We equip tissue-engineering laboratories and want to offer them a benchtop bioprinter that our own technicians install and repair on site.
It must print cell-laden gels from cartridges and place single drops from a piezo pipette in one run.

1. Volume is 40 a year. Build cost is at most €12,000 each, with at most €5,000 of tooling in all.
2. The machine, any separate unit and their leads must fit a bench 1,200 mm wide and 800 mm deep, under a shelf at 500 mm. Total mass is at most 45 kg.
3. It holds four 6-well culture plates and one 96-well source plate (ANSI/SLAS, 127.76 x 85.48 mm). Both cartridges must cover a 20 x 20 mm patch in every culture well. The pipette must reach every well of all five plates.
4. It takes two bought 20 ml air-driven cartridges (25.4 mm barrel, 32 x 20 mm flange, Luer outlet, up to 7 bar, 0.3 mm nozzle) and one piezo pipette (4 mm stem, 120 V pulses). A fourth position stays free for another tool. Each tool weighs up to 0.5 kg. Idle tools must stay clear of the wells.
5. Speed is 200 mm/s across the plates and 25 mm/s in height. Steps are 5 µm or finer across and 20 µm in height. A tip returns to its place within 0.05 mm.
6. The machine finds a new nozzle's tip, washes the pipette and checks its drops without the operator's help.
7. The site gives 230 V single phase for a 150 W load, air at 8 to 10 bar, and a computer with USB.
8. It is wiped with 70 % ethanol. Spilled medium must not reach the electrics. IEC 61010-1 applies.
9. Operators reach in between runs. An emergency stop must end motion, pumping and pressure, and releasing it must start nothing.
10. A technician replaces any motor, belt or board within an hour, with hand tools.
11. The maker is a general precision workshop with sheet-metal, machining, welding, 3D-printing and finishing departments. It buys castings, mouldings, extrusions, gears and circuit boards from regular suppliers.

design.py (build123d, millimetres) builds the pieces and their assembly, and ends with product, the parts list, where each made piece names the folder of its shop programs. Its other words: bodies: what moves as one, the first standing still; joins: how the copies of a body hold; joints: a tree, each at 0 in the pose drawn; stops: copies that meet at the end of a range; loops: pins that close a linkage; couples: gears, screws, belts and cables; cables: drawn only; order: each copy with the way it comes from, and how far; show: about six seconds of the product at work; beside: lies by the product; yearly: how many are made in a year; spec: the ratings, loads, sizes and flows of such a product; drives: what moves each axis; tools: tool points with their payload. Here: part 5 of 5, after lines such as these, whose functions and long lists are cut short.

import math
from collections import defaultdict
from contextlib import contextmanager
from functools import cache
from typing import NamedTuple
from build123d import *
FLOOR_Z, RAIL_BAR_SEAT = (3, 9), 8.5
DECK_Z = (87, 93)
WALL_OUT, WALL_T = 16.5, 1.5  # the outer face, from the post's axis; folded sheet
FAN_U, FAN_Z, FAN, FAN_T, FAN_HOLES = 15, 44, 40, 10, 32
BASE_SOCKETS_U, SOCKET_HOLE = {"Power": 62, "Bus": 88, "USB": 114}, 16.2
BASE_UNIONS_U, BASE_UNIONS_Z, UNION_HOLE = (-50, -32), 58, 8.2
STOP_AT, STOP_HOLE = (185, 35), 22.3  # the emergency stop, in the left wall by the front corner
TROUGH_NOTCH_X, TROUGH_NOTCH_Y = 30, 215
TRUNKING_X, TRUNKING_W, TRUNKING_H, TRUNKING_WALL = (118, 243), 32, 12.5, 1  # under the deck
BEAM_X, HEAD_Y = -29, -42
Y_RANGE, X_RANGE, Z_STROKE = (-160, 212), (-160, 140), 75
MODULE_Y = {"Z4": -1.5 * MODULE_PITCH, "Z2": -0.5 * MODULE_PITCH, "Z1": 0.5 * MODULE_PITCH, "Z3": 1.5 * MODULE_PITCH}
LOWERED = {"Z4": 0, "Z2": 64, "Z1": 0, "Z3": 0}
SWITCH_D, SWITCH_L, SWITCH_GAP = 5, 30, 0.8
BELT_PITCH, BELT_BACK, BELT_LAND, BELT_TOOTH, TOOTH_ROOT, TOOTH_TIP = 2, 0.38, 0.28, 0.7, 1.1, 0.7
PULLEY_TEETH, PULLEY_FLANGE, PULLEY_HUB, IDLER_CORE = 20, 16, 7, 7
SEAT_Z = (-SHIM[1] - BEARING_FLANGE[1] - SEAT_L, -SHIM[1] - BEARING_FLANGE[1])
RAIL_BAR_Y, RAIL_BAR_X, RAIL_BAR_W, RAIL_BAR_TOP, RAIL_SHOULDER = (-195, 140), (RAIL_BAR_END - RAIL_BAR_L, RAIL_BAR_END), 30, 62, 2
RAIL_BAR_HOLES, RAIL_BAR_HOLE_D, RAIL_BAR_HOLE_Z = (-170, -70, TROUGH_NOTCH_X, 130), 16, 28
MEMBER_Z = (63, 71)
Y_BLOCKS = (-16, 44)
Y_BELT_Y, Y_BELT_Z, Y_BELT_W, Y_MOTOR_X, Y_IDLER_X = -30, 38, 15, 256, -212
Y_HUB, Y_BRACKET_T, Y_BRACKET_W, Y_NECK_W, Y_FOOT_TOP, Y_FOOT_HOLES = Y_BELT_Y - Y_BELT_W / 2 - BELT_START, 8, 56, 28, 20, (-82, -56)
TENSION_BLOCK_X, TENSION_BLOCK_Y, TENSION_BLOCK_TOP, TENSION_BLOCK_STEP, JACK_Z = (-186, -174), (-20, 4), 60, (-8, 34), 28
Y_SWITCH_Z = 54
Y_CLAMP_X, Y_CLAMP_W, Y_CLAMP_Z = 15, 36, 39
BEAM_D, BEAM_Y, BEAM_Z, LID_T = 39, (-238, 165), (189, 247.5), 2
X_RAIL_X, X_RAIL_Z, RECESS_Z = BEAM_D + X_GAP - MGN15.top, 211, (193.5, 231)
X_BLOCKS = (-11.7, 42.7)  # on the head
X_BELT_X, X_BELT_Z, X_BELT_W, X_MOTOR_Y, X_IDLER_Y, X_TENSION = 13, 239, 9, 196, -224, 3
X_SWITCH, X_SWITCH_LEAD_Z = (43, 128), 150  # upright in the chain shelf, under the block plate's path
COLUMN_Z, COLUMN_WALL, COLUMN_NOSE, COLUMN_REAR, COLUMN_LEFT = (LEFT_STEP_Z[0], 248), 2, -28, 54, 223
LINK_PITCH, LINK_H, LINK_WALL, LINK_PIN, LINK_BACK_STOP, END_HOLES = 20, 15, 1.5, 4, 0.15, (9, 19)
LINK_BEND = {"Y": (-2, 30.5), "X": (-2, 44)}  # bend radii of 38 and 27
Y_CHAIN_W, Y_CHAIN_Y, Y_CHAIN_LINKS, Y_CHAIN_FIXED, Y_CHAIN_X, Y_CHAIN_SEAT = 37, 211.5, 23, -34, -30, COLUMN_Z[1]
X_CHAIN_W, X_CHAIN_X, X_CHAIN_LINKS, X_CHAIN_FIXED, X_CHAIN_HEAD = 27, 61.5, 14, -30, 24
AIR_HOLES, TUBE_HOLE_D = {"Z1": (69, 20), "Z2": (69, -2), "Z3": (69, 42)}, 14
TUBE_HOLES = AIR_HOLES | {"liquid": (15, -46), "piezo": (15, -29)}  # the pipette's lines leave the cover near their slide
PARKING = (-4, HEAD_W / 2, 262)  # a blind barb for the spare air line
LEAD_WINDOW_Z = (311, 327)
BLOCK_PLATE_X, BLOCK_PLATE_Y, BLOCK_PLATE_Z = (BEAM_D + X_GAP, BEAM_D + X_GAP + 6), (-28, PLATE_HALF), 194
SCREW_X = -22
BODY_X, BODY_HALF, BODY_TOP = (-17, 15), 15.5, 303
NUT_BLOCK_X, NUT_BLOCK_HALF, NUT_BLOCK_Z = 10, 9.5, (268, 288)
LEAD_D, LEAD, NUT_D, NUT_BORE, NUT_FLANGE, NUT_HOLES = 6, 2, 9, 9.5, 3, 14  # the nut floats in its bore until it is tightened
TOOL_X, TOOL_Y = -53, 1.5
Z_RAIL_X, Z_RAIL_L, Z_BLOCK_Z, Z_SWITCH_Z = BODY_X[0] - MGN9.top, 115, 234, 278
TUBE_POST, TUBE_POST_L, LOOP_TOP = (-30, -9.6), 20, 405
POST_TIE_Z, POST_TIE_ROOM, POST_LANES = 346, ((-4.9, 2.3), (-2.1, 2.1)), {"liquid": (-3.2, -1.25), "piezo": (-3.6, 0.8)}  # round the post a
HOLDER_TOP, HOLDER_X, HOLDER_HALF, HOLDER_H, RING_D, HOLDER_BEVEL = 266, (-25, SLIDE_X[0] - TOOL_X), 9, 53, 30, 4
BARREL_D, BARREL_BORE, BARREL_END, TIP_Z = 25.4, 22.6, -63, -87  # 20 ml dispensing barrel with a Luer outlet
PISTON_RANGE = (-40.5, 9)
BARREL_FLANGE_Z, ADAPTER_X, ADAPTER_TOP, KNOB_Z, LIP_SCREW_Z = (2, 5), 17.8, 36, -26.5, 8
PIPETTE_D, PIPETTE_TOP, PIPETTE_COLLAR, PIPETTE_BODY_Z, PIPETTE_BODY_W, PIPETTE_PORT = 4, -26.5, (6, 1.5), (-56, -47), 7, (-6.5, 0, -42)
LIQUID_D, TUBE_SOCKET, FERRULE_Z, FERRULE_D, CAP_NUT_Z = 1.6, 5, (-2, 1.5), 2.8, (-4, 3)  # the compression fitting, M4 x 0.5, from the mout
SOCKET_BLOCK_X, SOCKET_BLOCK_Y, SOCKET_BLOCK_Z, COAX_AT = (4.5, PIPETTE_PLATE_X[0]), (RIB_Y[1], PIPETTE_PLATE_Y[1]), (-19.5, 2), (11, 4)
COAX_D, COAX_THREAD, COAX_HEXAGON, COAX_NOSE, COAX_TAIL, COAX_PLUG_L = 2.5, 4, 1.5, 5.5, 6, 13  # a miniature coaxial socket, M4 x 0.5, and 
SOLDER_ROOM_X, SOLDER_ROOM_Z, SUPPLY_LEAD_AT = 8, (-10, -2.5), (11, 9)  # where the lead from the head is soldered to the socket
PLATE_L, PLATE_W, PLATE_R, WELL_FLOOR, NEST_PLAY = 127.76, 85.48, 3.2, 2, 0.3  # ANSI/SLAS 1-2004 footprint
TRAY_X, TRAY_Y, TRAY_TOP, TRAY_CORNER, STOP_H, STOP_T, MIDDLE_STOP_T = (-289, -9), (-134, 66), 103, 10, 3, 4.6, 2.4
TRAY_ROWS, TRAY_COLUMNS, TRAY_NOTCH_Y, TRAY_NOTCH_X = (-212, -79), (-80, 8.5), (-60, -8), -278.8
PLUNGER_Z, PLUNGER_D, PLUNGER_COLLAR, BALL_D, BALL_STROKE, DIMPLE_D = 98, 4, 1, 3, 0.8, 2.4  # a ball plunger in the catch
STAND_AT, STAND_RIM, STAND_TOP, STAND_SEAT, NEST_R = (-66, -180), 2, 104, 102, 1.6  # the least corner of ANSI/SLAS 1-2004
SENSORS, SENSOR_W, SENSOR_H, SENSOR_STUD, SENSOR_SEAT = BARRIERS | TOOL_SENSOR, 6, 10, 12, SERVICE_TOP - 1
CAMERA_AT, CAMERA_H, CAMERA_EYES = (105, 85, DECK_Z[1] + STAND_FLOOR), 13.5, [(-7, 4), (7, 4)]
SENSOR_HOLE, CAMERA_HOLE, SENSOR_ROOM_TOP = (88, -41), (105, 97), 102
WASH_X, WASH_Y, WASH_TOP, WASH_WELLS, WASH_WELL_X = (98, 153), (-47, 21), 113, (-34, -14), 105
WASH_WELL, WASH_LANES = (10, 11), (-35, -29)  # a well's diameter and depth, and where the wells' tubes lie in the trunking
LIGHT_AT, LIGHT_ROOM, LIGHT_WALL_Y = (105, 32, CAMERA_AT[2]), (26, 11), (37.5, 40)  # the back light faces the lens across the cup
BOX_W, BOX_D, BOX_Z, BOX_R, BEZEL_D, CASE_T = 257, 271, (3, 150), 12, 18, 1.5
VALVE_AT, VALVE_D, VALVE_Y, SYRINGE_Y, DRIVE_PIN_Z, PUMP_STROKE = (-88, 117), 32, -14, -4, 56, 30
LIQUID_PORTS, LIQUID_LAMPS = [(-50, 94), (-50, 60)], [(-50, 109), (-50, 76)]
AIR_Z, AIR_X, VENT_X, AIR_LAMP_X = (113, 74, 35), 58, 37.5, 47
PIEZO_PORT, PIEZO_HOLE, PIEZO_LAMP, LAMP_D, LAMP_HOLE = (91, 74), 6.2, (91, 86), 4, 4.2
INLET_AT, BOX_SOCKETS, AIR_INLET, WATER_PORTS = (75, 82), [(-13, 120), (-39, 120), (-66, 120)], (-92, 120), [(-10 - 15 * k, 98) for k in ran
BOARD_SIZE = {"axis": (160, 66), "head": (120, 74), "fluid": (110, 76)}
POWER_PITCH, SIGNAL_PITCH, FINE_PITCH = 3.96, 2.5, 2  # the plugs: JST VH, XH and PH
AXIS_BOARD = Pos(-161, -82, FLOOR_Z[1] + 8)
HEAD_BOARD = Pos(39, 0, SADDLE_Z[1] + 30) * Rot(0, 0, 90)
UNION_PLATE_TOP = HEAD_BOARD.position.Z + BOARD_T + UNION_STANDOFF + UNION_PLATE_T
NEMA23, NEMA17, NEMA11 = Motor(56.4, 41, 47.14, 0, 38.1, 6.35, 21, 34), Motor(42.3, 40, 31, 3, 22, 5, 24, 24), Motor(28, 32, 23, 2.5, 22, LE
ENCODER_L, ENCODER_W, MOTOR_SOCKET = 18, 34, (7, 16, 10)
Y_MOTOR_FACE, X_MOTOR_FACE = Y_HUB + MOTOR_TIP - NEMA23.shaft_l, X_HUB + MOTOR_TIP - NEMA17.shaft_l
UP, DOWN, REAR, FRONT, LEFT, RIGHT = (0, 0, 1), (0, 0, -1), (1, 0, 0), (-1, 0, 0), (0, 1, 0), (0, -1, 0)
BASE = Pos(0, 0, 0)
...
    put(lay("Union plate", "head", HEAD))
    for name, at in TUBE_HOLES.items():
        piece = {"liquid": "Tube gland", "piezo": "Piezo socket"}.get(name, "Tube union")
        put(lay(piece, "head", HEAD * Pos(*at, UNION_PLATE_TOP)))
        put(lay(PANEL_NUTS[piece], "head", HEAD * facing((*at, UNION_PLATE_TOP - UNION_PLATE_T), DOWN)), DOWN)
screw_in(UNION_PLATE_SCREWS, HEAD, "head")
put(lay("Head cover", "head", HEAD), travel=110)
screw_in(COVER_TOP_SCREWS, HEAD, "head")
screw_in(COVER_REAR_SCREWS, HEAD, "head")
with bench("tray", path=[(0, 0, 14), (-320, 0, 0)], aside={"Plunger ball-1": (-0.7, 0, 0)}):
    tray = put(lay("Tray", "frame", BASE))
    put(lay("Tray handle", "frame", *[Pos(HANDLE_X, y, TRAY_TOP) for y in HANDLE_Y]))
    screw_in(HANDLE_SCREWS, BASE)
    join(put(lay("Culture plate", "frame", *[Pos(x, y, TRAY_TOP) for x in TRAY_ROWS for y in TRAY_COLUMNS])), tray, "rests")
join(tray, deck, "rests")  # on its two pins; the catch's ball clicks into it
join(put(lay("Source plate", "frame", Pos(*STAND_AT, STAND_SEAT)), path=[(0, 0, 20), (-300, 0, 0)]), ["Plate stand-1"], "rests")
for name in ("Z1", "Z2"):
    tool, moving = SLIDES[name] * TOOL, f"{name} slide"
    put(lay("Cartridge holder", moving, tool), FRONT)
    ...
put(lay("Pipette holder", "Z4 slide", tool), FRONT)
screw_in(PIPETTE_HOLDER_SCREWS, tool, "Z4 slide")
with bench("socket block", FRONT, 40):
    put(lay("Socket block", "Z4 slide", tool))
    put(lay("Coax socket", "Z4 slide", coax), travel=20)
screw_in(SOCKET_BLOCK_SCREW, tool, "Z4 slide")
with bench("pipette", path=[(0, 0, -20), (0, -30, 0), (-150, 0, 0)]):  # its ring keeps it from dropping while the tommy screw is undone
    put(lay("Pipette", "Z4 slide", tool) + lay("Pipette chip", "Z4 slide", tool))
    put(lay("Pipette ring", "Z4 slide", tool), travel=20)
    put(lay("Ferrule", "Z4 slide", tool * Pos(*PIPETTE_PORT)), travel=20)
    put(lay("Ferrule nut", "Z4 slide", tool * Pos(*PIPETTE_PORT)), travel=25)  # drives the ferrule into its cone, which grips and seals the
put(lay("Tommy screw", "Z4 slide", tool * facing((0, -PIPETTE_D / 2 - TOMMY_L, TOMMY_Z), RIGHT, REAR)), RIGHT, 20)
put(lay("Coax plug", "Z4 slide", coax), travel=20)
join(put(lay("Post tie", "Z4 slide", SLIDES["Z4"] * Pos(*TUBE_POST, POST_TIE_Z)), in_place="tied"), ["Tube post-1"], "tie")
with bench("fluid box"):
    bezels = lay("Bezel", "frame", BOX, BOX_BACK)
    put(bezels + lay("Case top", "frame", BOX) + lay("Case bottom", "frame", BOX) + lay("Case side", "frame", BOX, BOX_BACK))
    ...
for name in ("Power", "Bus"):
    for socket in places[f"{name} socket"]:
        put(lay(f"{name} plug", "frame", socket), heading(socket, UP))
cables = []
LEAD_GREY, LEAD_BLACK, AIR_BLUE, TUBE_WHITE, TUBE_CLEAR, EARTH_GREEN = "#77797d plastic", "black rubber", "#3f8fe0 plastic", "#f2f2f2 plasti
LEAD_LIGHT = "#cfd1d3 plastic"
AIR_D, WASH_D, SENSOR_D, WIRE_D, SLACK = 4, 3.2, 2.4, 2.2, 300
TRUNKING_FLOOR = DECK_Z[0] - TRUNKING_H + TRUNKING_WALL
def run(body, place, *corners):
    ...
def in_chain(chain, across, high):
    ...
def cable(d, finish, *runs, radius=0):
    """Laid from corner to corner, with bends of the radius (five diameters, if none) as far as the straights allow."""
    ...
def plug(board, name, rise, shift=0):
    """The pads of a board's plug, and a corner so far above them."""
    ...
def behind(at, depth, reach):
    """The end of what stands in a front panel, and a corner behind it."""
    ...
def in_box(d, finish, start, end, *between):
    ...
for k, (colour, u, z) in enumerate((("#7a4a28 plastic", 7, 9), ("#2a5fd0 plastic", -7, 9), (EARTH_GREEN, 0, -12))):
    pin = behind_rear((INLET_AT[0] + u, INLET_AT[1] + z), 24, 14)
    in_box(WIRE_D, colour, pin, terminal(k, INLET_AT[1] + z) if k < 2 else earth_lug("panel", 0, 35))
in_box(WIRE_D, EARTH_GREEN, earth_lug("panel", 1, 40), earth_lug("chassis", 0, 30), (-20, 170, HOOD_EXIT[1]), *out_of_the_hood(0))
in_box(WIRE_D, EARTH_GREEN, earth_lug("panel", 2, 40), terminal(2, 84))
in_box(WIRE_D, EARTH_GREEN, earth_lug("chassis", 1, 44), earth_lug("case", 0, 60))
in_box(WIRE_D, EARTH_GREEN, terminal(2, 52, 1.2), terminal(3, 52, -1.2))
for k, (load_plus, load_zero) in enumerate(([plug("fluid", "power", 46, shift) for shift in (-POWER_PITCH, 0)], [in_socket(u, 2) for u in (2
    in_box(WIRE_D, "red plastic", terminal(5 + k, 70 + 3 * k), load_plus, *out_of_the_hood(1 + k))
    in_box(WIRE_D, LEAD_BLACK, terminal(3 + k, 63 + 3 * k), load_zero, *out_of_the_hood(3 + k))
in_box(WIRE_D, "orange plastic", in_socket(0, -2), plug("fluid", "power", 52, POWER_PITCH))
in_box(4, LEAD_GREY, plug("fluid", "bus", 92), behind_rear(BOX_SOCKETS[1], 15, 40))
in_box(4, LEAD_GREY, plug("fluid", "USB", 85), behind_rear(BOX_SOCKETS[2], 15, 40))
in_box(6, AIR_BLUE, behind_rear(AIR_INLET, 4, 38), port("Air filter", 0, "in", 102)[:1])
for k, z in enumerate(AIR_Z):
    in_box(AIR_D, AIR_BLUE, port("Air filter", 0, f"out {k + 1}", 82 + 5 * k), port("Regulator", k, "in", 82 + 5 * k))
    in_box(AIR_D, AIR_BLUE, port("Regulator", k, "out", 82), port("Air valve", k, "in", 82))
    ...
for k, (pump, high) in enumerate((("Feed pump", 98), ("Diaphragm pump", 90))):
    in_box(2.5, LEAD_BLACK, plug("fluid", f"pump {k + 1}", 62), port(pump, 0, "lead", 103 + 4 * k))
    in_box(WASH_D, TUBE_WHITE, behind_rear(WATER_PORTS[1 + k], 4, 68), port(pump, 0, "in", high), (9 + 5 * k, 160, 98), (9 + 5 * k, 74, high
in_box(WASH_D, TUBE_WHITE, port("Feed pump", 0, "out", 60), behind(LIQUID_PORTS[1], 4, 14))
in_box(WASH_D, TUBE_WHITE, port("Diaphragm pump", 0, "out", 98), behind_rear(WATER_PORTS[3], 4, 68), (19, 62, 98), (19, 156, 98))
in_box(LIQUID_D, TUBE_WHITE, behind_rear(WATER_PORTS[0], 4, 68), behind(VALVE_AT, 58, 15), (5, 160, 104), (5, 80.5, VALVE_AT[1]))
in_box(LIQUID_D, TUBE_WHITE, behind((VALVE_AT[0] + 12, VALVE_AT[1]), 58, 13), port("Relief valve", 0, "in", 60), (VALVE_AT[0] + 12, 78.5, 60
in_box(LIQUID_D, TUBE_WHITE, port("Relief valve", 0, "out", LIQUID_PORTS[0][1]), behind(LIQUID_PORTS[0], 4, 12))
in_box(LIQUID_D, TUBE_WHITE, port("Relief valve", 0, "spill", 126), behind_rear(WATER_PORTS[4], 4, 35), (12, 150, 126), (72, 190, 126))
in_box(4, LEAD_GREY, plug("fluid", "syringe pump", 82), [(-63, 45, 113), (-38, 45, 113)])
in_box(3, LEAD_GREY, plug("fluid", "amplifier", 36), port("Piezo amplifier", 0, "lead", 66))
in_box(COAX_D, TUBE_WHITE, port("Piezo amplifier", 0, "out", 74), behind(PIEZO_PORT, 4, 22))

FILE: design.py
for k, lamp in enumerate(LIQUID_LAMPS + [(AIR_LAMP_X, z) for z in AIR_Z] + [PIEZO_LAMP]):
    in_box(SENSOR_D, LEAD_BLACK, plug("fluid", "lamps", 40, SIGNAL_PITCH * (k - 3)), behind(lamp, 10, 9))


# From the box to the rear of the base, on the bench
def round_the_box(off, z):
    return [(BOX_W / 2 - 50, BOX_D + 45 + off, z), (BOX_W / 2 + off, BOX_D + off, z), (BOX_W / 2 + off, -30, z)]


for k, (inlet, outlet) in enumerate((places["Power socket"], places["Bus socket"])):
    cable(6, LEAD_LIGHT, run("frame", outlet, (0, 0, 42), (0, 0, 70)), run("frame", BOX, *round_the_box(8 + 7 * k, 3.2)), run("frame", BASE, (360 + 8 * k, 275 + 6 * k, 3.2)),
          run("frame", inlet, (0, 0, 85 - 8 * k), (0, 0, 42)), radius=45)
wash_ends = [run("frame", BOX, (LIQUID_PORTS[1][0], 2, LIQUID_PORTS[1][1]), (LIQUID_PORTS[1][0], -28, LIQUID_PORTS[1][1] - 3), (14, -42, 66), (34, -66, 2)) + run("frame", BASE, (60, 300, 2)),
             run("frame", BOX_BACK, (WATER_PORTS[2][0], 2, WATER_PORTS[2][1]), (WATER_PORTS[2][0], -30, WATER_PORTS[2][1])) + run("frame", BOX, *round_the_box(3, 2))]
for k, (u, lane, y, end) in enumerate(zip(BASE_UNIONS_U, WASH_LANES, WASH_WELLS, wash_ends)):
    cable(WASH_D, TUBE_WHITE, end, run("frame", BASE, (335 - 6 * k, 266 - 4 * k, 2), (322 - 5 * k, 190, 2), (322 - 5 * k, u + 75, 2), (362, u + 18, 28)),
          run("frame", REAR_WALL, (u, -45, BASE_UNIONS_Z), (u, -5, BASE_UNIONS_Z)), radius=40)
    z, (out, home) = TRUNKING_FLOOR + WASH_D / 2, ((30, 37), (23, 44))[k]  # a loop of 150 behind the wall
    cable(WASH_D, TUBE_WHITE, run("frame", REAR_WALL, (u, 4, BASE_UNIONS_Z), (u, out, BASE_UNIONS_Z), (u + 75, out, BASE_UNIONS_Z), (u + 75, home, z), (lane, home, z)),
          run("frame", BASE, (TRUNKING_X[0] - 4, lane, z), (WASH_WELL_X, y, z), (WASH_WELL_X, y, DECK_Z[1] - 4)), radius=10)


# In the base: the leads lie loose on the floor, where their corners are 80 or more of slack, and the stations' lines in the trunking over the cross member
def from_the_board(name, d, lane, *onward, shift=0):
    """Over the axis board to its rear end, and along the floor in a lane; onward are corners on the floor."""
    floor, x = FLOOR_Z[1] + d / 2, AXIS_BOARD.position.X + BOARD_SIZE["axis"][0] / 2
    pads, (near, _, high) = plug("axis", name, 30, shift)
    return run("frame", BASE, pads, (near, pads[1], high), (x + 18, lane, high), (x + 45, lane, floor), (onward[0][0], lane, floor), *[(*at, floor) for at in onward])


def round_the_front(name, d, x, *onward):
    """From the axis board's front end to the floor, and past the idler."""
    floor, (pads, corner) = FLOOR_Z[1] + d / 2, plug("axis", name, 28)
    return run("frame", BASE, pads, corner, (x, pads[1], corner[2]), (x, pads[1], floor), (x, onward[0][1], floor), *[(*at, floor) for at in onward])


for name, x, lane in (("Bus", 150, -78), ("Power", 160, -84)):
    u = BASE_SOCKETS_U[name]
    cable(5, LEAD_GREY, from_the_board(name.lower(), 5, lane, (x, u), (228, u)), run("frame", REAR_WALL, (u, 42, FAN_Z), (u, 15, FAN_Z)))
for k, (name, colour, socket, deep) in enumerate((("Y motor", LEAD_BLACK, NEMA23.side / 2 + MOTOR_SOCKET[0], 5), ("Y encoder", LEAD_GREY, ENCODER_W / 2, -9))):
    end, far = [spot(Y_DRIVE, (socket + u, 0, Y_MOTOR_FACE - Y_HUB + deep - NEMA23.length)) for u in (40, 0)], -170 - 6 * k
    cable(4, colour, from_the_board(name, 4, -106 - 6 * k, (120 - 10 * k, far), (end[0][0], far)), run("frame", BASE, *end), radius=13)
cable(SENSOR_D, LEAD_BLACK, from_the_board("fan", SENSOR_D, -100, (200, FAN_U), (250, FAN_U)), run("frame", REAR_WALL, (FAN_U, 28, FAN_Z), (FAN_U, WALL_T + FAN_T - 0.5, FAN_Z)))
x, tail = mid(TENSION_BLOCK_X), Y_BELT_Y + Y_CLAMP_W / 2 + SWITCH_GAP + SWITCH_L
cable(SENSOR_D, LEAD_BLACK, round_the_front("Y switch", SENSOR_D, -247, (x, tail + 13)), run("frame", BASE, (x, tail + 13, Y_SWITCH_Z), (x, tail, Y_SWITCH_Z)))
cable(5, LEAD_GREY, round_the_front("stop", 5, -256, (RAIL_BAR_HOLES[0], 62)), run("frame", BASE, *[(RAIL_BAR_HOLES[0], y, RAIL_BAR_HOLE_Z) for y in (106, 166)]),
      run("frame", LEFT_WALL, *[(STOP_AT[0], WALL_T + y, STOP_AT[1]) for y in (58, 42)]), radius=17)
(x, y), u, under_deck = CAMERA_HOLE, BASE_SOCKETS_U["USB"], TRUNKING_FLOOR + 1.5
cable(3, LEAD_GREY, run("frame", REAR_WALL, (u, 15, FAN_Z), (u, 28, FAN_Z), (u, 28, 63), (u - 58, 28, 63), (u - 58, 42, under_deck), (y, 42, under_deck)),
      run("frame", BASE, (x, y, under_deck), (x, y, CAMERA_AT[2] + 1)), radius=9)
x, y, _ = LIGHT_AT

for k, colour in zip((-1, 0, 1), ("red plastic", LEAD_BLACK, "yellow plastic")):  # the back light's 5 V, 0 V and trigger
    lane = y - 1.2 * k
    cable(1, colour, from_the_board("strobe", 1, -73 - 1.2 * k, (140 + 1.2 * k, lane), (250, lane), shift=FINE_PITCH * k),
          run("frame", BASE, (250, lane, under_deck), (x, lane, under_deck), (x, lane, LIGHT_AT[2] + 1)), radius=7)
for k, (x, y) in enumerate(SENSORS):
    hole, lane, low = [middle + 2 * way(math.radians(72 * k)) for middle, way in zip(SENSOR_HOLE, (math.cos, math.sin))], SENSOR_HOLE[1] - 1.4 * (k - 2), TRUNKING_FLOOR + 0.7
    past_the_neck, past_the_pulley = [(64 + 2 * k, -20, 95), (64 + 2 * k, 24, 95)] if y > 0 else [], -4 - 1.4 * k
    cable(1.2, LEAD_BLACK, from_the_board("stations", 1.2, -89 - 1.4 * k, (180 + 1.4 * k, past_the_pulley), (249, past_the_pulley), shift=FINE_PITCH * (k - 2)),
          run("frame", BASE, (249, past_the_pulley, 66 - 1.4 * k), (249, lane, 66 - 1.4 * k), (249, lane, low), (TRUNKING_X[0] - 4, lane, low), (*hole, 80), (*hole, 95),
              *past_the_neck, (x, y, 95), (x, y, SENSOR_SEAT - SENSOR_STUD)), radius=4)


# Through the chains: each line has its lane, across and high
def up_the_trough(name, d, lane, across, high):
    """From the axis board through the left rail bar and the trough's notch into the Y chain."""
    shift, y = across - 7, Y_CHAIN_Y - across
    return from_the_board(name, d, lane, (TROUGH_NOTCH_X + 2.2 * shift, 60)) + run(
        "frame", BASE, (TROUGH_NOTCH_X + 0.8 * shift, 102, RAIL_BAR_HOLE_Z + high / 2), (TROUGH_NOTCH_X + 0.8 * shift, 165, RAIL_BAR_HOLE_Z + high / 2),
        (TROUGH_NOTCH_X, y, RAIL_BAR_HOLE_Z), (TROUGH_NOTCH_X, y, Y_CHAIN.start[2] + high)) + in_chain(Y_CHAIN, across, high)


def over_the_column(across, high, x):
    return (x, Y_CHAIN_Y - across, Y_CHAIN.end[2] - high)


def to_the_head(y_lane, x_lane):
    """From the top of the column along the shelf and through the X chain."""
    x, z = X_CHAIN_X + x_lane[0], X_CHAIN.start[2] + x_lane[1]
    level = ("bridge", Vector(spot(BRIDGE, over_the_column(*y_lane, COLUMN_REAR - 8))), REAR)
    return [level] + run("bridge", BRIDGE, over_the_column(*y_lane, x + 14), (x + 2, 172, z + 22), (x, 125, z)) + in_chain(X_CHAIN, *x_lane)


def in_the_head(lane, *corners):
    return run("head", HEAD, (X_CHAIN_X + lane[0], 60.5, X_CHAIN.end[2] - lane[1]), *corners)


def from_the_box(at, lane, *sag):
    y, z = Y_CHAIN_Y - lane[0], Y_CHAIN.start[2] + lane[1]
    return run("frame", BOX, (at[0], 2, at[1]), (at[0], -26, at[1])) + run("frame", BASE, *sag, (28 + lane[0], y + 45, z), (28 + lane[0], y, z)) + in_chain(Y_CHAIN, *lane)


motor_side = X_BELT_X + NEMA17.side / 2 + MOTOR_SOCKET[0] / 2
cable(4, LEAD_BLACK, up_the_trough("X motor", 4, -68, 12.1, -2), run("bridge", BRIDGE, over_the_column(12.1, -2, motor_side), (motor_side, Y_CHAIN_Y - 12.1, X_MOTOR_FACE - NEMA17.length + MOTOR_SOCKET[2])), radius=14)
encoder = X_MOTOR_FACE - NEMA17.length - ENCODER_L / 2
cable(4, LEAD_GREY, up_the_trough("X encoder", 4, -60, 7.4, -2), run("bridge", BRIDGE, over_the_column(7.4, -2, 48), (48, Y_CHAIN_Y - 7.4, encoder), (X_BELT_X + ENCODER_W / 2, Y_CHAIN_Y - 7.4, encoder)), radius=14)
x, y = X_SWITCH
cable(SENSOR_D, LEAD_BLACK, up_the_trough("X switch", SENSOR_D, -64, 9.5, 2.4), run("bridge", BRIDGE, over_the_column(9.5, 2.4, x), (x, Y_CHAIN_Y - 9.5, 210), (x, 184, 192),
      (x, 184, X_SWITCH_LEAD_Z), (x, y, X_SWITCH_LEAD_Z), (x, y, BLOCK_PLATE_Z - SWITCH_GAP - SWITCH_L)), radius=9)
cable(5, LEAD_GREY, up_the_trough("head", 5, -55, 2.2, -1.5), to_the_head((2.2, -1.5), (-6.6, 0)), run("head", HEAD, *plug("head", "head", X_CHAIN.end[2] - HEAD_BOARD.position.Z)[::-1]), radius=17)
for k, (name, z) in enumerate(zip(("Z1", "Z2", "Z3"), AIR_Z)):
    y_lane, x_lane, outlet = (4.5 * k - 12.1, -2), (7.1 - 4.5 * k, 2), AIR_HOLES[name]
    cable(AIR_D, AIR_BLUE, from_the_box((AIR_X, z), y_lane, (-12 + 7 * k, 385, 55 - 14 * k), (8 + 5 * k, 325, 40 - 4 * k)), to_the_head(y_lane, x_lane),
          in_the_head(x_lane, (86 - 1.5 * k, 59, 286 + 3 * k), *([(84, outlet[1] + 22, 298 + 4 * k)] if k < 2 else []), (*outlet, 309), (*outlet, UNION_PLATE_TOP - 4)), radius=40)
for name, y in MODULE_Y.items():
    cable(3, LEAD_BLACK, run("head", HEAD, (SCREW_X + NEMA11.side / 2, y, mid(LEAD_WINDOW_Z)), *plug("head", f"{name} motor", 31)[::-1]))
    tail, (x, side, under) = SCREW_X + NUT_BLOCK_X + SWITCH_GAP + SWITCH_L, plug("head", f"{name} switch", -3)[1]
    cable(SENSOR_D, LEAD_BLACK, run("head", HEAD, (tail, y, Z_SWITCH_Z), (tail + 4, y, Z_SWITCH_Z), (x - 8, side, under), (x, side, under + 1.5)))

# The loops over the head are long enough to stand clear of the cover's front fold with their slides right down
over = {name: run("head", HEAD, (*at, UNION_PLATE_TOP + 5)) for name, at in TUBE_HOLES.items()}
cable(AIR_D, TUBE_CLEAR, over["Z1"], run("head", HEAD, (*AIR_HOLES["Z1"], 380), (6, 19, 415)), run("Z1 slide", SLIDES["Z1"] * TOOL, (-18, 1, 158), (0, 0, 66), (0, 0, ADAPTER_TOP - 3)), radius=SLACK)
cable(AIR_D, TUBE_CLEAR, over["Z2"], run("head", HEAD, (*AIR_HOLES["Z2"], 366), (18, -8, 386), (-52, -14, 364)),
      run("Z2 slide", SLIDES["Z2"] * TOOL, (-3, 0, 118), (0, 0, 70), (0, 0, ADAPTER_TOP - 3)), radius=SLACK)
cable(AIR_D, TUBE_CLEAR, over["Z3"], run("head", HEAD, (*AIR_HOLES["Z3"], 356), (-10, 56, 358), (-66, 84, 326), (PARKING[0], 90, PARKING[2]),
                                    (PARKING[0], PARKING[1] + 4, PARKING[2])), radius=SLACK)  # the spare line, parked on its blind barb


def to_the_pipette(name, start, sag, k):
    """From the box through both chains and the head, up into the union plate."""
    y_lane, x_lane, (x, y), lane = (4 * k - 10, 2.4), (5 - 4 * k, -2.4), TUBE_HOLES[name], 83 - 3 * k
    return from_the_box(start, y_lane, *sag) + to_the_head(y_lane, x_lane) + in_the_head(
        x_lane, (lane, 57, 283), (lane, 50, 312), (lane, y, 310), (x, y, 310), (x, y, UNION_PLATE_TOP - 13), (x, y, UNION_PLATE_TOP - 4))


def by_the_post(name, *corners):
    """Over to the slide's post, where a tie takes the loop's pull, and on down to its end on the tool."""
    lane = [middle + offset for middle, offset in zip(TUBE_POST, POST_LANES[name])]
    return (run("head", HEAD, (*TUBE_HOLES[name], LOOP_TOP)) + run("Z4 slide", SLIDES["Z4"], (*lane, LOOP_TOP), (*lane, POST_TIE_Z + 6), (*lane, POST_TIE_Z - 11))
            + run("Z4 slide", SLIDES["Z4"] * TOOL, *corners))


(x, y, z), solder_z = PIPETTE_PORT, mid(SOLDER_ROOM_Z)
cable(LIQUID_D, TUBE_WHITE, to_the_pipette("liquid", LIQUID_PORTS[0], [(-82, 438, 96), (-78, 410, 22), (5, 330, 16)], 0), over["liquid"],
      by_the_post("liquid", (-16, -6, 58), (-42, -3, 36), (x - 1, y, z + 11), (x, y, z + CAP_NUT_Z[1]), (x, y, z - TUBE_SOCKET)), radius=40)
cable(COAX_D, TUBE_WHITE, to_the_pipette("piezo", PIEZO_PORT, [(2, 390, 30), (22, 325, 26)], 1), radius=40)
cable(COAX_D, TUBE_WHITE, over["piezo"], by_the_post("piezo", (*SUPPLY_LEAD_AT, 36), (*SUPPLY_LEAD_AT, SOLDER_ROOM_Z[1])), radius=40)
for side, colour, end in ((0, "red plastic", COAX_TAIL), (1.3, LEAD_BLACK, COAX_THREAD)):  # its core and its shield, stripped
    (x0, y0), (x1, y1) = SUPPLY_LEAD_AT, COAX_AT
    cable(0.6, colour, run("Z4 slide", SLIDES["Z4"] * TOOL, (x0 + side / 2, y0, SOLDER_ROOM_Z[1]), (x0 + side, y0, solder_z - 1), (x1 + side, y1, solder_z - 1), (x1 + side, y1, SOCKET_BLOCK_Z[1] - end)))
cable(COAX_D, TUBE_WHITE, run("Z4 slide", SLIDES["Z4"] * TOOL, (*COAX_AT, SOCKET_BLOCK_Z[1] + COAX_PLUG_L), (*COAX_AT, 27), (-28, 3, 26), (-50, 2, -8),
                              (-26, 0, mid(PIPETTE_BODY_Z)), (x - PIPETTE_BODY_W / 2, 0, mid(PIPETTE_BODY_Z))), radius=40)  # the pipette's own lead

def hinge(name, on, at, axis, **more):
    return {"name": name, "type": "hinge", "on": on, "moves": name, "at": at, "axis": axis, **more}


OUT_OF_THE_WELL = {"Z2": LOWERED["Z2"]}
BELT_RATIO = 360 / (PULLEY_TEETH * BELT_PITCH)
joints = [
    {"name": "Y", "type": "slide", "on": "frame", "moves": "bridge", "at": (BEAM_X + mid(Y_BLOCKS), mid(RAIL_BAR_Y), MEMBER_Z[0]), "axis": REAR, "range": Y_RANGE, "after": OUT_OF_THE_WELL},
    {"name": "X", "type": "slide", "on": "bridge", "moves": "head", "at": spot(HEAD, (BEAM_D, mid(X_BLOCKS), X_RAIL_Z)), "axis": LEFT, "range": X_RANGE, "after": OUT_OF_THE_WELL},
    hinge("Y rotor", "frame", spot(Y_DRIVE, (0, 0, mid(SEAT_Z))), LEFT), hinge("Y idler", "frame", spot(Y_IDLER, (0, 0, 5)), LEFT),
    hinge("X rotor", "bridge", spot(BRIDGE * X_DRIVE, (0, 0, mid(SEAT_Z))), UP), hinge("X idler", "bridge", spot(X_IDLER, (0, 0, 5)), UP),
    {"name": "syringe", "type": "slide", "on": "frame", "moves": "plunger", "at": spot(SYRINGE, (0, 0, DRIVE_PIN_Z)), "axis": UP, "range": (-PUMP_STROKE, 0)},
    {"name": "catch", "type": "slide", "on": "frame", "moves": "catch ball", "at": tuple(PLUNGER.position), "axis": FRONT, "range": (0, BALL_STROKE)}]
couples = [
    {"follows": "Y rotor", "drive": "Y", "ratio": BELT_RATIO, "between": ["Y pulley-1", "Y clamp plate-1"], "belt": "Y belt-1"},
    {"follows": "X rotor", "drive": "X", "ratio": -BELT_RATIO, "between": ["X pulley-1", "X belt clamp-1"], "belt": "X belt-1"},
    *[{"follows": f"{axis} idler", "drive": f"{axis} rotor", "between": [f"{axis} idler-1", f"{axis} pulley-1"], "belt": f"{axis} belt-1"} for axis in "YX"]]
# Where the upright comes within 25 of the rear post, or the head of the column, the axis creeps at 20 mm/s on a third of its current (28 N at most)
drives = [
    {"joint": "Y", "by": ["Y motor-1", "Y rotor-1"], "rated": 50, "peak": 85, "speed": 200},
    {"joint": "X", "by": ["X motor-1", "X rotor-1"], "rated": 35, "peak": 65, "speed": 200},
    {"joint": "syringe", "by": ["Syringe pump-1", "Pump drive-1"], "rated": 60, "peak": 90, "speed": 20}]
stops = [
    *[{"joint": "Y", "at": end, "between": [f"Y ball block-{k}", f"Rubber pad-{k}"]} for k, end in zip((1, 2), Y_RANGE)],
    *[{"joint": "X", "at": end, "between": [f"X ball block-{k}", f"Rubber pad-{7 - k}"]} for k, end in zip((1, 2), X_RANGE)],
    *[{"joint": "catch", "at": end, "between": ["Plunger ball-1", "Ball plunger-1"]} for end in (0, BALL_STROKE)]]
tools, loops = [], []
for k, (name, module) in enumerate(MODULES.items(), 1):
    joints += [{"name": name, "type": "slide", "on": "head", "moves": f"{name} slide", "at": spot(HEAD * module, (BODY_X[0], TOOL_Y, Z_BLOCK_Z)), "axis": UP,
                "range": (LOWERED[name] - Z_STROKE, LOWERED[name])},
               hinge(f"{name} screw", "head", spot(HEAD * module, (0, 0, BODY_TOP)), UP)]
    couples.append({"follows": f"{name} screw", "drive": name, "ratio": -360 / LEAD, "between": [f"Lead screw-{k}", f"Lead nut-{k}"], "unit": True})
    drives.append({"joint": name, "by": [f"Z motor-{k}", f"Lead screw-{k}"], "rated": 40, "peak": 60, "speed": 25})
    tools.append({"on": f"Z slide-{k}", "at": spot(SLIDES[name] * TOOL, (0, 0, TIP_Z)), "payload_kg": 0.5})
for k, name in enumerate(("Z1", "Z2"), 1):
    joints.append({"name": f"{name} piston", "type": "slide", "on": f"{name} slide", "moves": f"{name} piston", "at": spot(SLIDES[name] * TOOL, (0, 0, -18)), "axis": UP,
                   "range": PISTON_RANGE, "holds_by": "load"})  # air at up to 7 bar pushes it, with 280 N
    stops += [{"joint": f"{name} piston", "at": end, "between": [f"Cartridge piston-{k}", f"{other}-{k}"]} for end, other in zip(PISTON_RANGE, ("Barrel", "Air adapter"))]
for chain in (Y_CHAIN, X_CHAIN):
    (fixed, moving), across = chain.between, tuple(Vector(chain.way).cross(Vector(UP)))
    joints += [hinge(chain.body(k), chain.body(k - 1) if k else fixed, tuple(place.position), across, limp=True,
                     range=(LINK_BEND[chain.axis][0] * bool(k) - bent, LINK_BEND[chain.axis][1] - bent)) for k, (place, bent) in enumerate(zip(chain.places(), chain.folds()))]
    loops.append({"between": [chain.body(chain.links - 1), moving], "at": chain.end, "axis": across})

show, standing = [], {"Y": 0, "X": 0, "Z1 piston": 0, "Z2 piston": 0}


def lift(seconds, **heights):
    show.append({"move": heights, "seconds": seconds})


def run_to(name, x, y, seconds, dose=0):
    tip = spot(SLIDES[name] * TOOL, (0, 0, 0))
    start, goal = dict(standing), {"Y": x - tip[0], "X": y - tip[1]}
    if dose:
        goal[f"{name} piston"] = standing[f"{name} piston"] - dose
    count = math.ceil(max(abs(goal[axis] - start[axis]) for axis in goal) / (LINK_PITCH / 2))
    for step in range(1, count + 1):
        standing.update({axis: round(start[axis] + (goal[axis] - start[axis]) * step / count, 2) for axis in goal})
        move = dict(standing)
        for chain in (Y_CHAIN, X_CHAIN):
            move.update({chain.body(k): round(now - drawn, 3) for k, (now, drawn) in enumerate(zip(chain.folds(standing[chain.axis]), chain.folds())) if k not in chain.loose})
        show.append({"move": move, "seconds": seconds / count, "steady": True})


FIRST_LAYER = TRAY_TOP + WELL_FLOOR + 0.3 - HOLDER_TOP - TIP_Z
WELL = (TRAY_ROWS[1] - 39.12, TRAY_COLUMNS[0] + 19.56)
run_to("Z2", WELL[0] + 7, WELL[1] + 7, 0.2)
lift(0.3, Z2=FIRST_LAYER + LOWERED["Z2"])
for x, y in ((-7, 7), (-7, 0), (7, 0), (7, -7), (-7, -7)):
    run_to("Z2", WELL[0] + x, WELL[1] + y, 0.2, dose=2)
lift(0.5, Z2=LOWERED["Z2"])
FRONT_WELL = (TRAY_ROWS[0] - 39.12, TRAY_COLUMNS[1] + 19.56)
run_to("Z1", BEAM_X + SCREW_X + TOOL_X + Y_RANGE[0], FRONT_WELL[1], 0.9)
run_to("Z1", FRONT_WELL[0] - 7, FRONT_WELL[1], 0.1)
lift(0.5, Z1=FIRST_LAYER)
run_to("Z1", FRONT_WELL[0] + 7, FRONT_WELL[1], 0.3, dose=4)
lift(0.4, Z1=0)
run_to("Z4", STAND_AT[0] + 4.5, STAND_AT[1] + 4.5, 1)
lift(0.5, Z4=-72, Z3=-40)
lift(0.4, syringe=-PUMP_STROKE)
lift(0.4, Z4=0, Z3=0)
run_to("Z4", WASH_WELL_X, WASH_WELLS[0], 0.9)
lift(0.5, Z4=-74, syringe=0)
lift(0.4, Z4=0)
run_to("Z2", *spot(SLIDES["Z2"] * TOOL, (0, 0, 0))[:2], 0.9)
lift(0.4, Z2=0)

def copies(piece):
    shape = shapes[piece]()
    return [place * shape for place in places[piece]]


if __name__ == "__main__":
    assembly = Compound(children=[
        *copies("Floor plate"),  # Floor plate
        *copies("Corner post"),  # Corner post
        *copies("Countersunk screw M4x16"),  # Countersunk screw M4x16
        *copies("Machine foot"),  # Machine foot
        *copies("Rail bar"),  # Rail bar
        *copies("Plain rail bar"),  # Plain rail bar
        *copies("Countersunk screw M5x16"),  # Countersunk screw M5x16
        *copies("Wall standoff"),  # Wall standoff
        *copies("Y rail"),  # Y rail
        *copies("Y ball block"),  # Y ball block
        *copies("Cap screw M3x12"),  # Cap screw M3x12
        *copies("Rubber pad"),  # Rubber pad
        *copies("Idler bracket"),  # Idler bracket
        *copies("Y idler core"),  # Y idler core
        *copies("Y idler"),  # Y idler
        *copies("Button screw M4x25"),  # Button screw M4x25
        *copies("Cap screw M4x12"),  # Cap screw M4x12
        *copies("Tension block"),  # Tension block
        *copies("Home switch"),  # Home switch
        *copies("Switch nut"),  # Switch nut
        *copies("Dowel"),  # Dowel
        *copies("Y motor bracket"),  # Y motor bracket
        *copies("Flanged outer ring"),  # Flanged outer ring
        *copies("Flanged inner ring"),  # Flanged inner ring
        *copies("Y shaft"),  # Y shaft
        *copies("Y coupling"),  # Y coupling
        *copies("Set screw"),  # Set screw
        *copies("Shim"),  # Shim
        *copies("Y pulley"),  # Y pulley
        *copies("Y motor"),  # Y motor
        *copies("Y rotor"),  # Y rotor
        *copies("Cap screw M4x16"),  # Cap screw M4x16
        *copies("Y belt"),  # Y belt
        *copies("Y clamp plate"),  # Y clamp plate
        *copies("Y belt clamp"),  # Y belt clamp
        *copies("Cross member"),  # Cross member
        *copies("Cap screw M3x8"),  # Cap screw M3x8
        *copies("Cap screw M3x30"),  # Cap screw M3x30
        *copies("Cap screw M4x25"),  # Cap screw M4x25
        *copies("Board standoff"),  # Board standoff
        *copies("Axis board"),  # Axis board
        *copies("Cap screw M3x6"),  # Cap screw M3x6
        *copies("Front wall"),  # Front wall
        *copies("Clinch nut"),  # Clinch nut
        *copies("Grip scoop"),  # Grip scoop
        *copies("Right wall"),  # Right wall
        *copies("Left wall"),  # Left wall
        *copies("Stop button"),  # Stop button
        *copies("Stop contacts"),  # Stop contacts
        *copies("Countersunk screw M3x10"),  # Countersunk screw M3x10
        *copies("Cross bar"),  # Cross bar
        *copies("Deck"),  # Deck
        *copies("Side bar"),  # Side bar
        *copies("Countersunk screw M3x12"),  # Countersunk screw M3x12
        *copies("Tray dowel"),  # Tray dowel
        *copies("Hatch gasket"),  # Hatch gasket
        *copies("Deck hatch"),  # Deck hatch
        *copies("Countersunk screw M3x6"),  # Countersunk screw M3x6
        *copies("Tray catch"),  # Tray catch
        *copies("Ball plunger"),  # Ball plunger
        *copies("Plunger ball"),  # Plunger ball
        *copies("Plate stand"),  # Plate stand
        *copies("Deck bush"),  # Deck bush
        *copies("Camera bush"),  # Camera bush
        *copies("Trunking"),  # Trunking
        *copies("Countersunk screw M5x35"),  # Countersunk screw M5x35
        *copies("Countersunk screw M5x25"),  # Countersunk screw M5x25
        *copies("Post cap"),  # Post cap
        *copies("Rear wall"),  # Rear wall
        *copies("Fan"),  # Fan
        *copies("Button screw M3x16"),  # Button screw M3x16
        *copies("Nut M3"),  # Nut M3
        *copies("Power socket"),  # Power socket
        *copies("Socket nut"),  # Socket nut
        *copies("Bus socket"),  # Bus socket
        *copies("USB socket"),  # USB socket
        *copies("Wash union"),  # Wash union
        *copies("Union nut"),  # Union nut
        *copies("Button screw M3x8"),  # Button screw M3x8
        *copies("Service block"),  # Service block
        *copies("Sensor head"),  # Sensor head
        *copies("Tool sensor"),  # Tool sensor
        *copies("Nozzle wiper"),  # Nozzle wiper
        *copies("Cap screw M2.5x20"),  # Cap screw M2.5x20
        *copies("Service plate"),  # Service plate
        *copies("Countersunk screw M2.5x8"),  # Countersunk screw M2.5x8
        *copies("Wash block"),  # Wash block
        *copies("Hose barb"),  # Hose barb
        *copies("Cap screw M3x20"),  # Cap screw M3x20
        *copies("Strobe housing"),  # Strobe housing
        *copies("Strobe window"),  # Strobe window
        *copies("Diffuser"),  # Diffuser
        *copies("Drop camera"),  # Drop camera
        *copies("Button screw M2.5x16"),  # Button screw M2.5x16
        *copies("Back light"),  # Back light
        *copies("Strobe lid"),  # Strobe lid
        *copies("Button screw M2.5x25"),  # Button screw M2.5x25
        *copies("Beam"),  # Beam
        *copies("X ball block"),  # X ball block
        *copies("X rail"),  # X rail
        *copies("Right gusset"),  # Right gusset
        *copies("Cap screw M3x14"),  # Cap screw M3x14
        *copies("Left gusset"),  # Left gusset
        *copies("Left upright"),  # Left upright
        *copies("Countersunk screw M3x14"),  # Countersunk screw M3x14
        *copies("Button screw M4x8"),  # Button screw M4x8
        *copies("X idler core"),  # X idler core
        *copies("X idler"),  # X idler
        *copies("Button screw M4x20"),  # Button screw M4x20
        *copies("Right upright"),  # Right upright
        *copies("Button screw M3x10"),  # Button screw M3x10
        *copies("Groove strip"),  # Groove strip
        *copies("Chain trough"),  # Chain trough
        *copies("Countersunk screw M3x8"),  # Countersunk screw M3x8
        *copies("Y chain fixed end"),  # Y chain fixed end
        *copies("Button screw M3x5"),  # Button screw M3x5
        *copies("X bearing housing"),  # X bearing housing
        *copies("X shaft"),  # X shaft
        *copies("X coupling"),  # X coupling
        *copies("X pulley"),  # X pulley
        *copies("X motor"),  # X motor
        *copies("X rotor"),  # X rotor
        *copies("X motor plate"),  # X motor plate
        *copies("X belt"),  # X belt
        *copies("X belt clamp"),  # X belt clamp
        *copies("X clamp plate"),  # X clamp plate
        *copies("Button screw M2.5x8"),  # Button screw M2.5x8
        *copies("Beam cover"),  # Beam cover
        *copies("Countersunk screw M2.5x6"),  # Countersunk screw M2.5x6
        *copies("Block plate"),  # Block plate
        *copies("Carriage plate"),  # Carriage plate
        *copies("Saddle"),  # Saddle
        *copies("Z body"),  # Z body
        *copies("Bearing outer ring"),  # Bearing outer ring
        *copies("Bearing inner ring"),  # Bearing inner ring
        *copies("Z slide"),  # Z slide
        *copies("Z ball block"),  # Z ball block
        *copies("Z rail"),  # Z rail
        *copies("Tube post"),  # Tube post
        *copies("Button screw M3x6"),  # Button screw M3x6
        *copies("Nut block"),  # Nut block
        *copies("Lead nut"),  # Lead nut
        *copies("Cap screw M2.5x8"),  # Cap screw M2.5x8
        *copies("Button screw M2.5x6"),  # Button screw M2.5x6
        *copies("Z motor"),  # Z motor
        *copies("Lead screw"),  # Lead screw
        *copies("Cap screw M2.5x35"),  # Cap screw M2.5x35
        *copies("Right side plate"),  # Right side plate
        *copies("Left side plate"),  # Left side plate
        *copies("Blind barb"),  # Blind barb
        *copies("Chain shelf"),  # Chain shelf
        *copies("X chain fixed end"),  # X chain fixed end

        *copies("X chain moving end"),  # X chain moving end
        *copies("Column standoff"),  # Column standoff
        *copies("Column stay"),  # Column stay
        *copies("Column cover"),  # Column cover
        *copies("Y chain moving end"),  # Y chain moving end
        *copies("Y chain link"),  # Y chain link
        *copies("Y cable tie"),  # Y cable tie
        *copies("X chain link"),  # X chain link
        *copies("X cable tie"),  # X cable tie
        *copies("Head standoff"),  # Head standoff
        *copies("Head board"),  # Head board
        *copies("Union standoff"),  # Union standoff
        *copies("Union plate"),  # Union plate
        *copies("Tube union"),  # Tube union
        *copies("Tube gland"),  # Tube gland
        *copies("Piezo socket"),  # Piezo socket
        *copies("Thin nut M6"),  # Thin nut M6
        *copies("Head cover"),  # Head cover
        *copies("Tray"),  # Tray
        *copies("Tray handle"),  # Tray handle
        *copies("Countersunk screw M3x16"),  # Countersunk screw M3x16
        *copies("Culture plate"),  # Culture plate
        *copies("Source plate"),  # Source plate
        *copies("Cartridge holder"),  # Cartridge holder
        *copies("Barrel"),  # Barrel
        *copies("Nozzle"),  # Nozzle
        *copies("Cartridge piston"),  # Cartridge piston
        *copies("Air adapter"),  # Air adapter
        *copies("Adapter seal"),  # Adapter seal
        *copies("Clamp knob"),  # Clamp knob
        *copies("Knob tip"),  # Knob tip
        *copies("Lip screw"),  # Lip screw
        *copies("Pipette holder"),  # Pipette holder
        *copies("Socket block"),  # Socket block
        *copies("Coax socket"),  # Coax socket
        *copies("Pipette"),  # Pipette
        *copies("Pipette chip"),  # Pipette chip
        *copies("Pipette ring"),  # Pipette ring
        *copies("Ferrule"),  # Ferrule
        *copies("Ferrule nut"),  # Ferrule nut
        *copies("Tommy screw"),  # Tommy screw
        *copies("Coax plug"),  # Coax plug
        *copies("Post tie"),  # Post tie
        *copies("Bezel"),  # Bezel
        *copies("Case top"),  # Case top
        *copies("Case bottom"),  # Case bottom
        *copies("Case side"),  # Case side
        *copies("Lock washer"),  # Lock washer
        *copies("Earth lug"),  # Earth lug
        *copies("Nut M4"),  # Nut M4
        *copies("Chassis"),  # Chassis
        *copies("Chassis standoff"),  # Chassis standoff
        *copies("Button screw M4x10"),  # Button screw M4x10
        *copies("Power supply"),  # Power supply
        *copies("Mains hood"),  # Mains hood
        *copies("Grommet"),  # Grommet
        *copies("Regulator"),  # Regulator
        *copies("Air valve"),  # Air valve
        *copies("Air filter"),  # Air filter
        *copies("Piezo amplifier"),  # Piezo amplifier
        *copies("Feed pump"),  # Feed pump
        *copies("Diaphragm pump"),  # Diaphragm pump
        *copies("Relief valve"),  # Relief valve
        *copies("Fluid board"),  # Fluid board
        *copies("Pump panel"),  # Pump panel
        *copies("Syringe pump"),  # Syringe pump
        *copies("Pump drive"),  # Pump drive
        *copies("Pump valve"),  # Pump valve
        *copies("Syringe barrel"),  # Syringe barrel
        *copies("Syringe plunger"),  # Syringe plunger
        *copies("Plunger knob"),  # Plunger knob
        *copies("Blank panel"),  # Blank panel
        *copies("Liquid panel"),  # Liquid panel
        *copies("Liquid union"),  # Liquid union
        *copies("Lamp"),  # Lamp
        *copies("Thin nut M4"),  # Thin nut M4
        *copies("Air panel"),  # Air panel
        *copies("Air fitting"),  # Air fitting
        *copies("Silencer"),  # Silencer
        *copies("Thin nut M5"),  # Thin nut M5
        *copies("Piezo panel"),  # Piezo panel
        *copies("Rear panel"),  # Rear panel
        *copies("Mains inlet"),  # Mains inlet
        *copies("Air inlet"),  # Air inlet
        *copies("Air inlet nut"),  # Air inlet nut
        *copies("Button screw M4x16"),  # Button screw M4x16
        *copies("Power plug"),  # Power plug
        *copies("Bus plug"),  # Bus plug
    ])

product = {
    "name": "Gantry bioprinter with two cartridges and a piezo pipette",
    "yearly": 40,
    "pieces": pieces,
    "bodies": dict(bodies),
    "joins": joins,
    "joints": joints,
    "loops": loops,
    "couples": couples,
    "stops": stops,
    "drives": drives,
    "tools": tools,
    "cables": cables,
    "order": benches[0],
    "show": show,
    "beside": ["Bezel-1"],  # the fluid box stands on its own feet, joined to the machine by leads and tubes alone
    "spec": {"grams": 38000, "volts": 230, "watts": 150,
             "flows": [{"of": "hydrogel", "bar": 7, "in": spot(SLIDES[name] * TOOL, (0, 0, -40)), "out": spot(SLIDES[name] * TOOL, (0, 0, TIP_Z + 4)), "bore": 0.3} for name in ("Z1", "Z2")]},
}
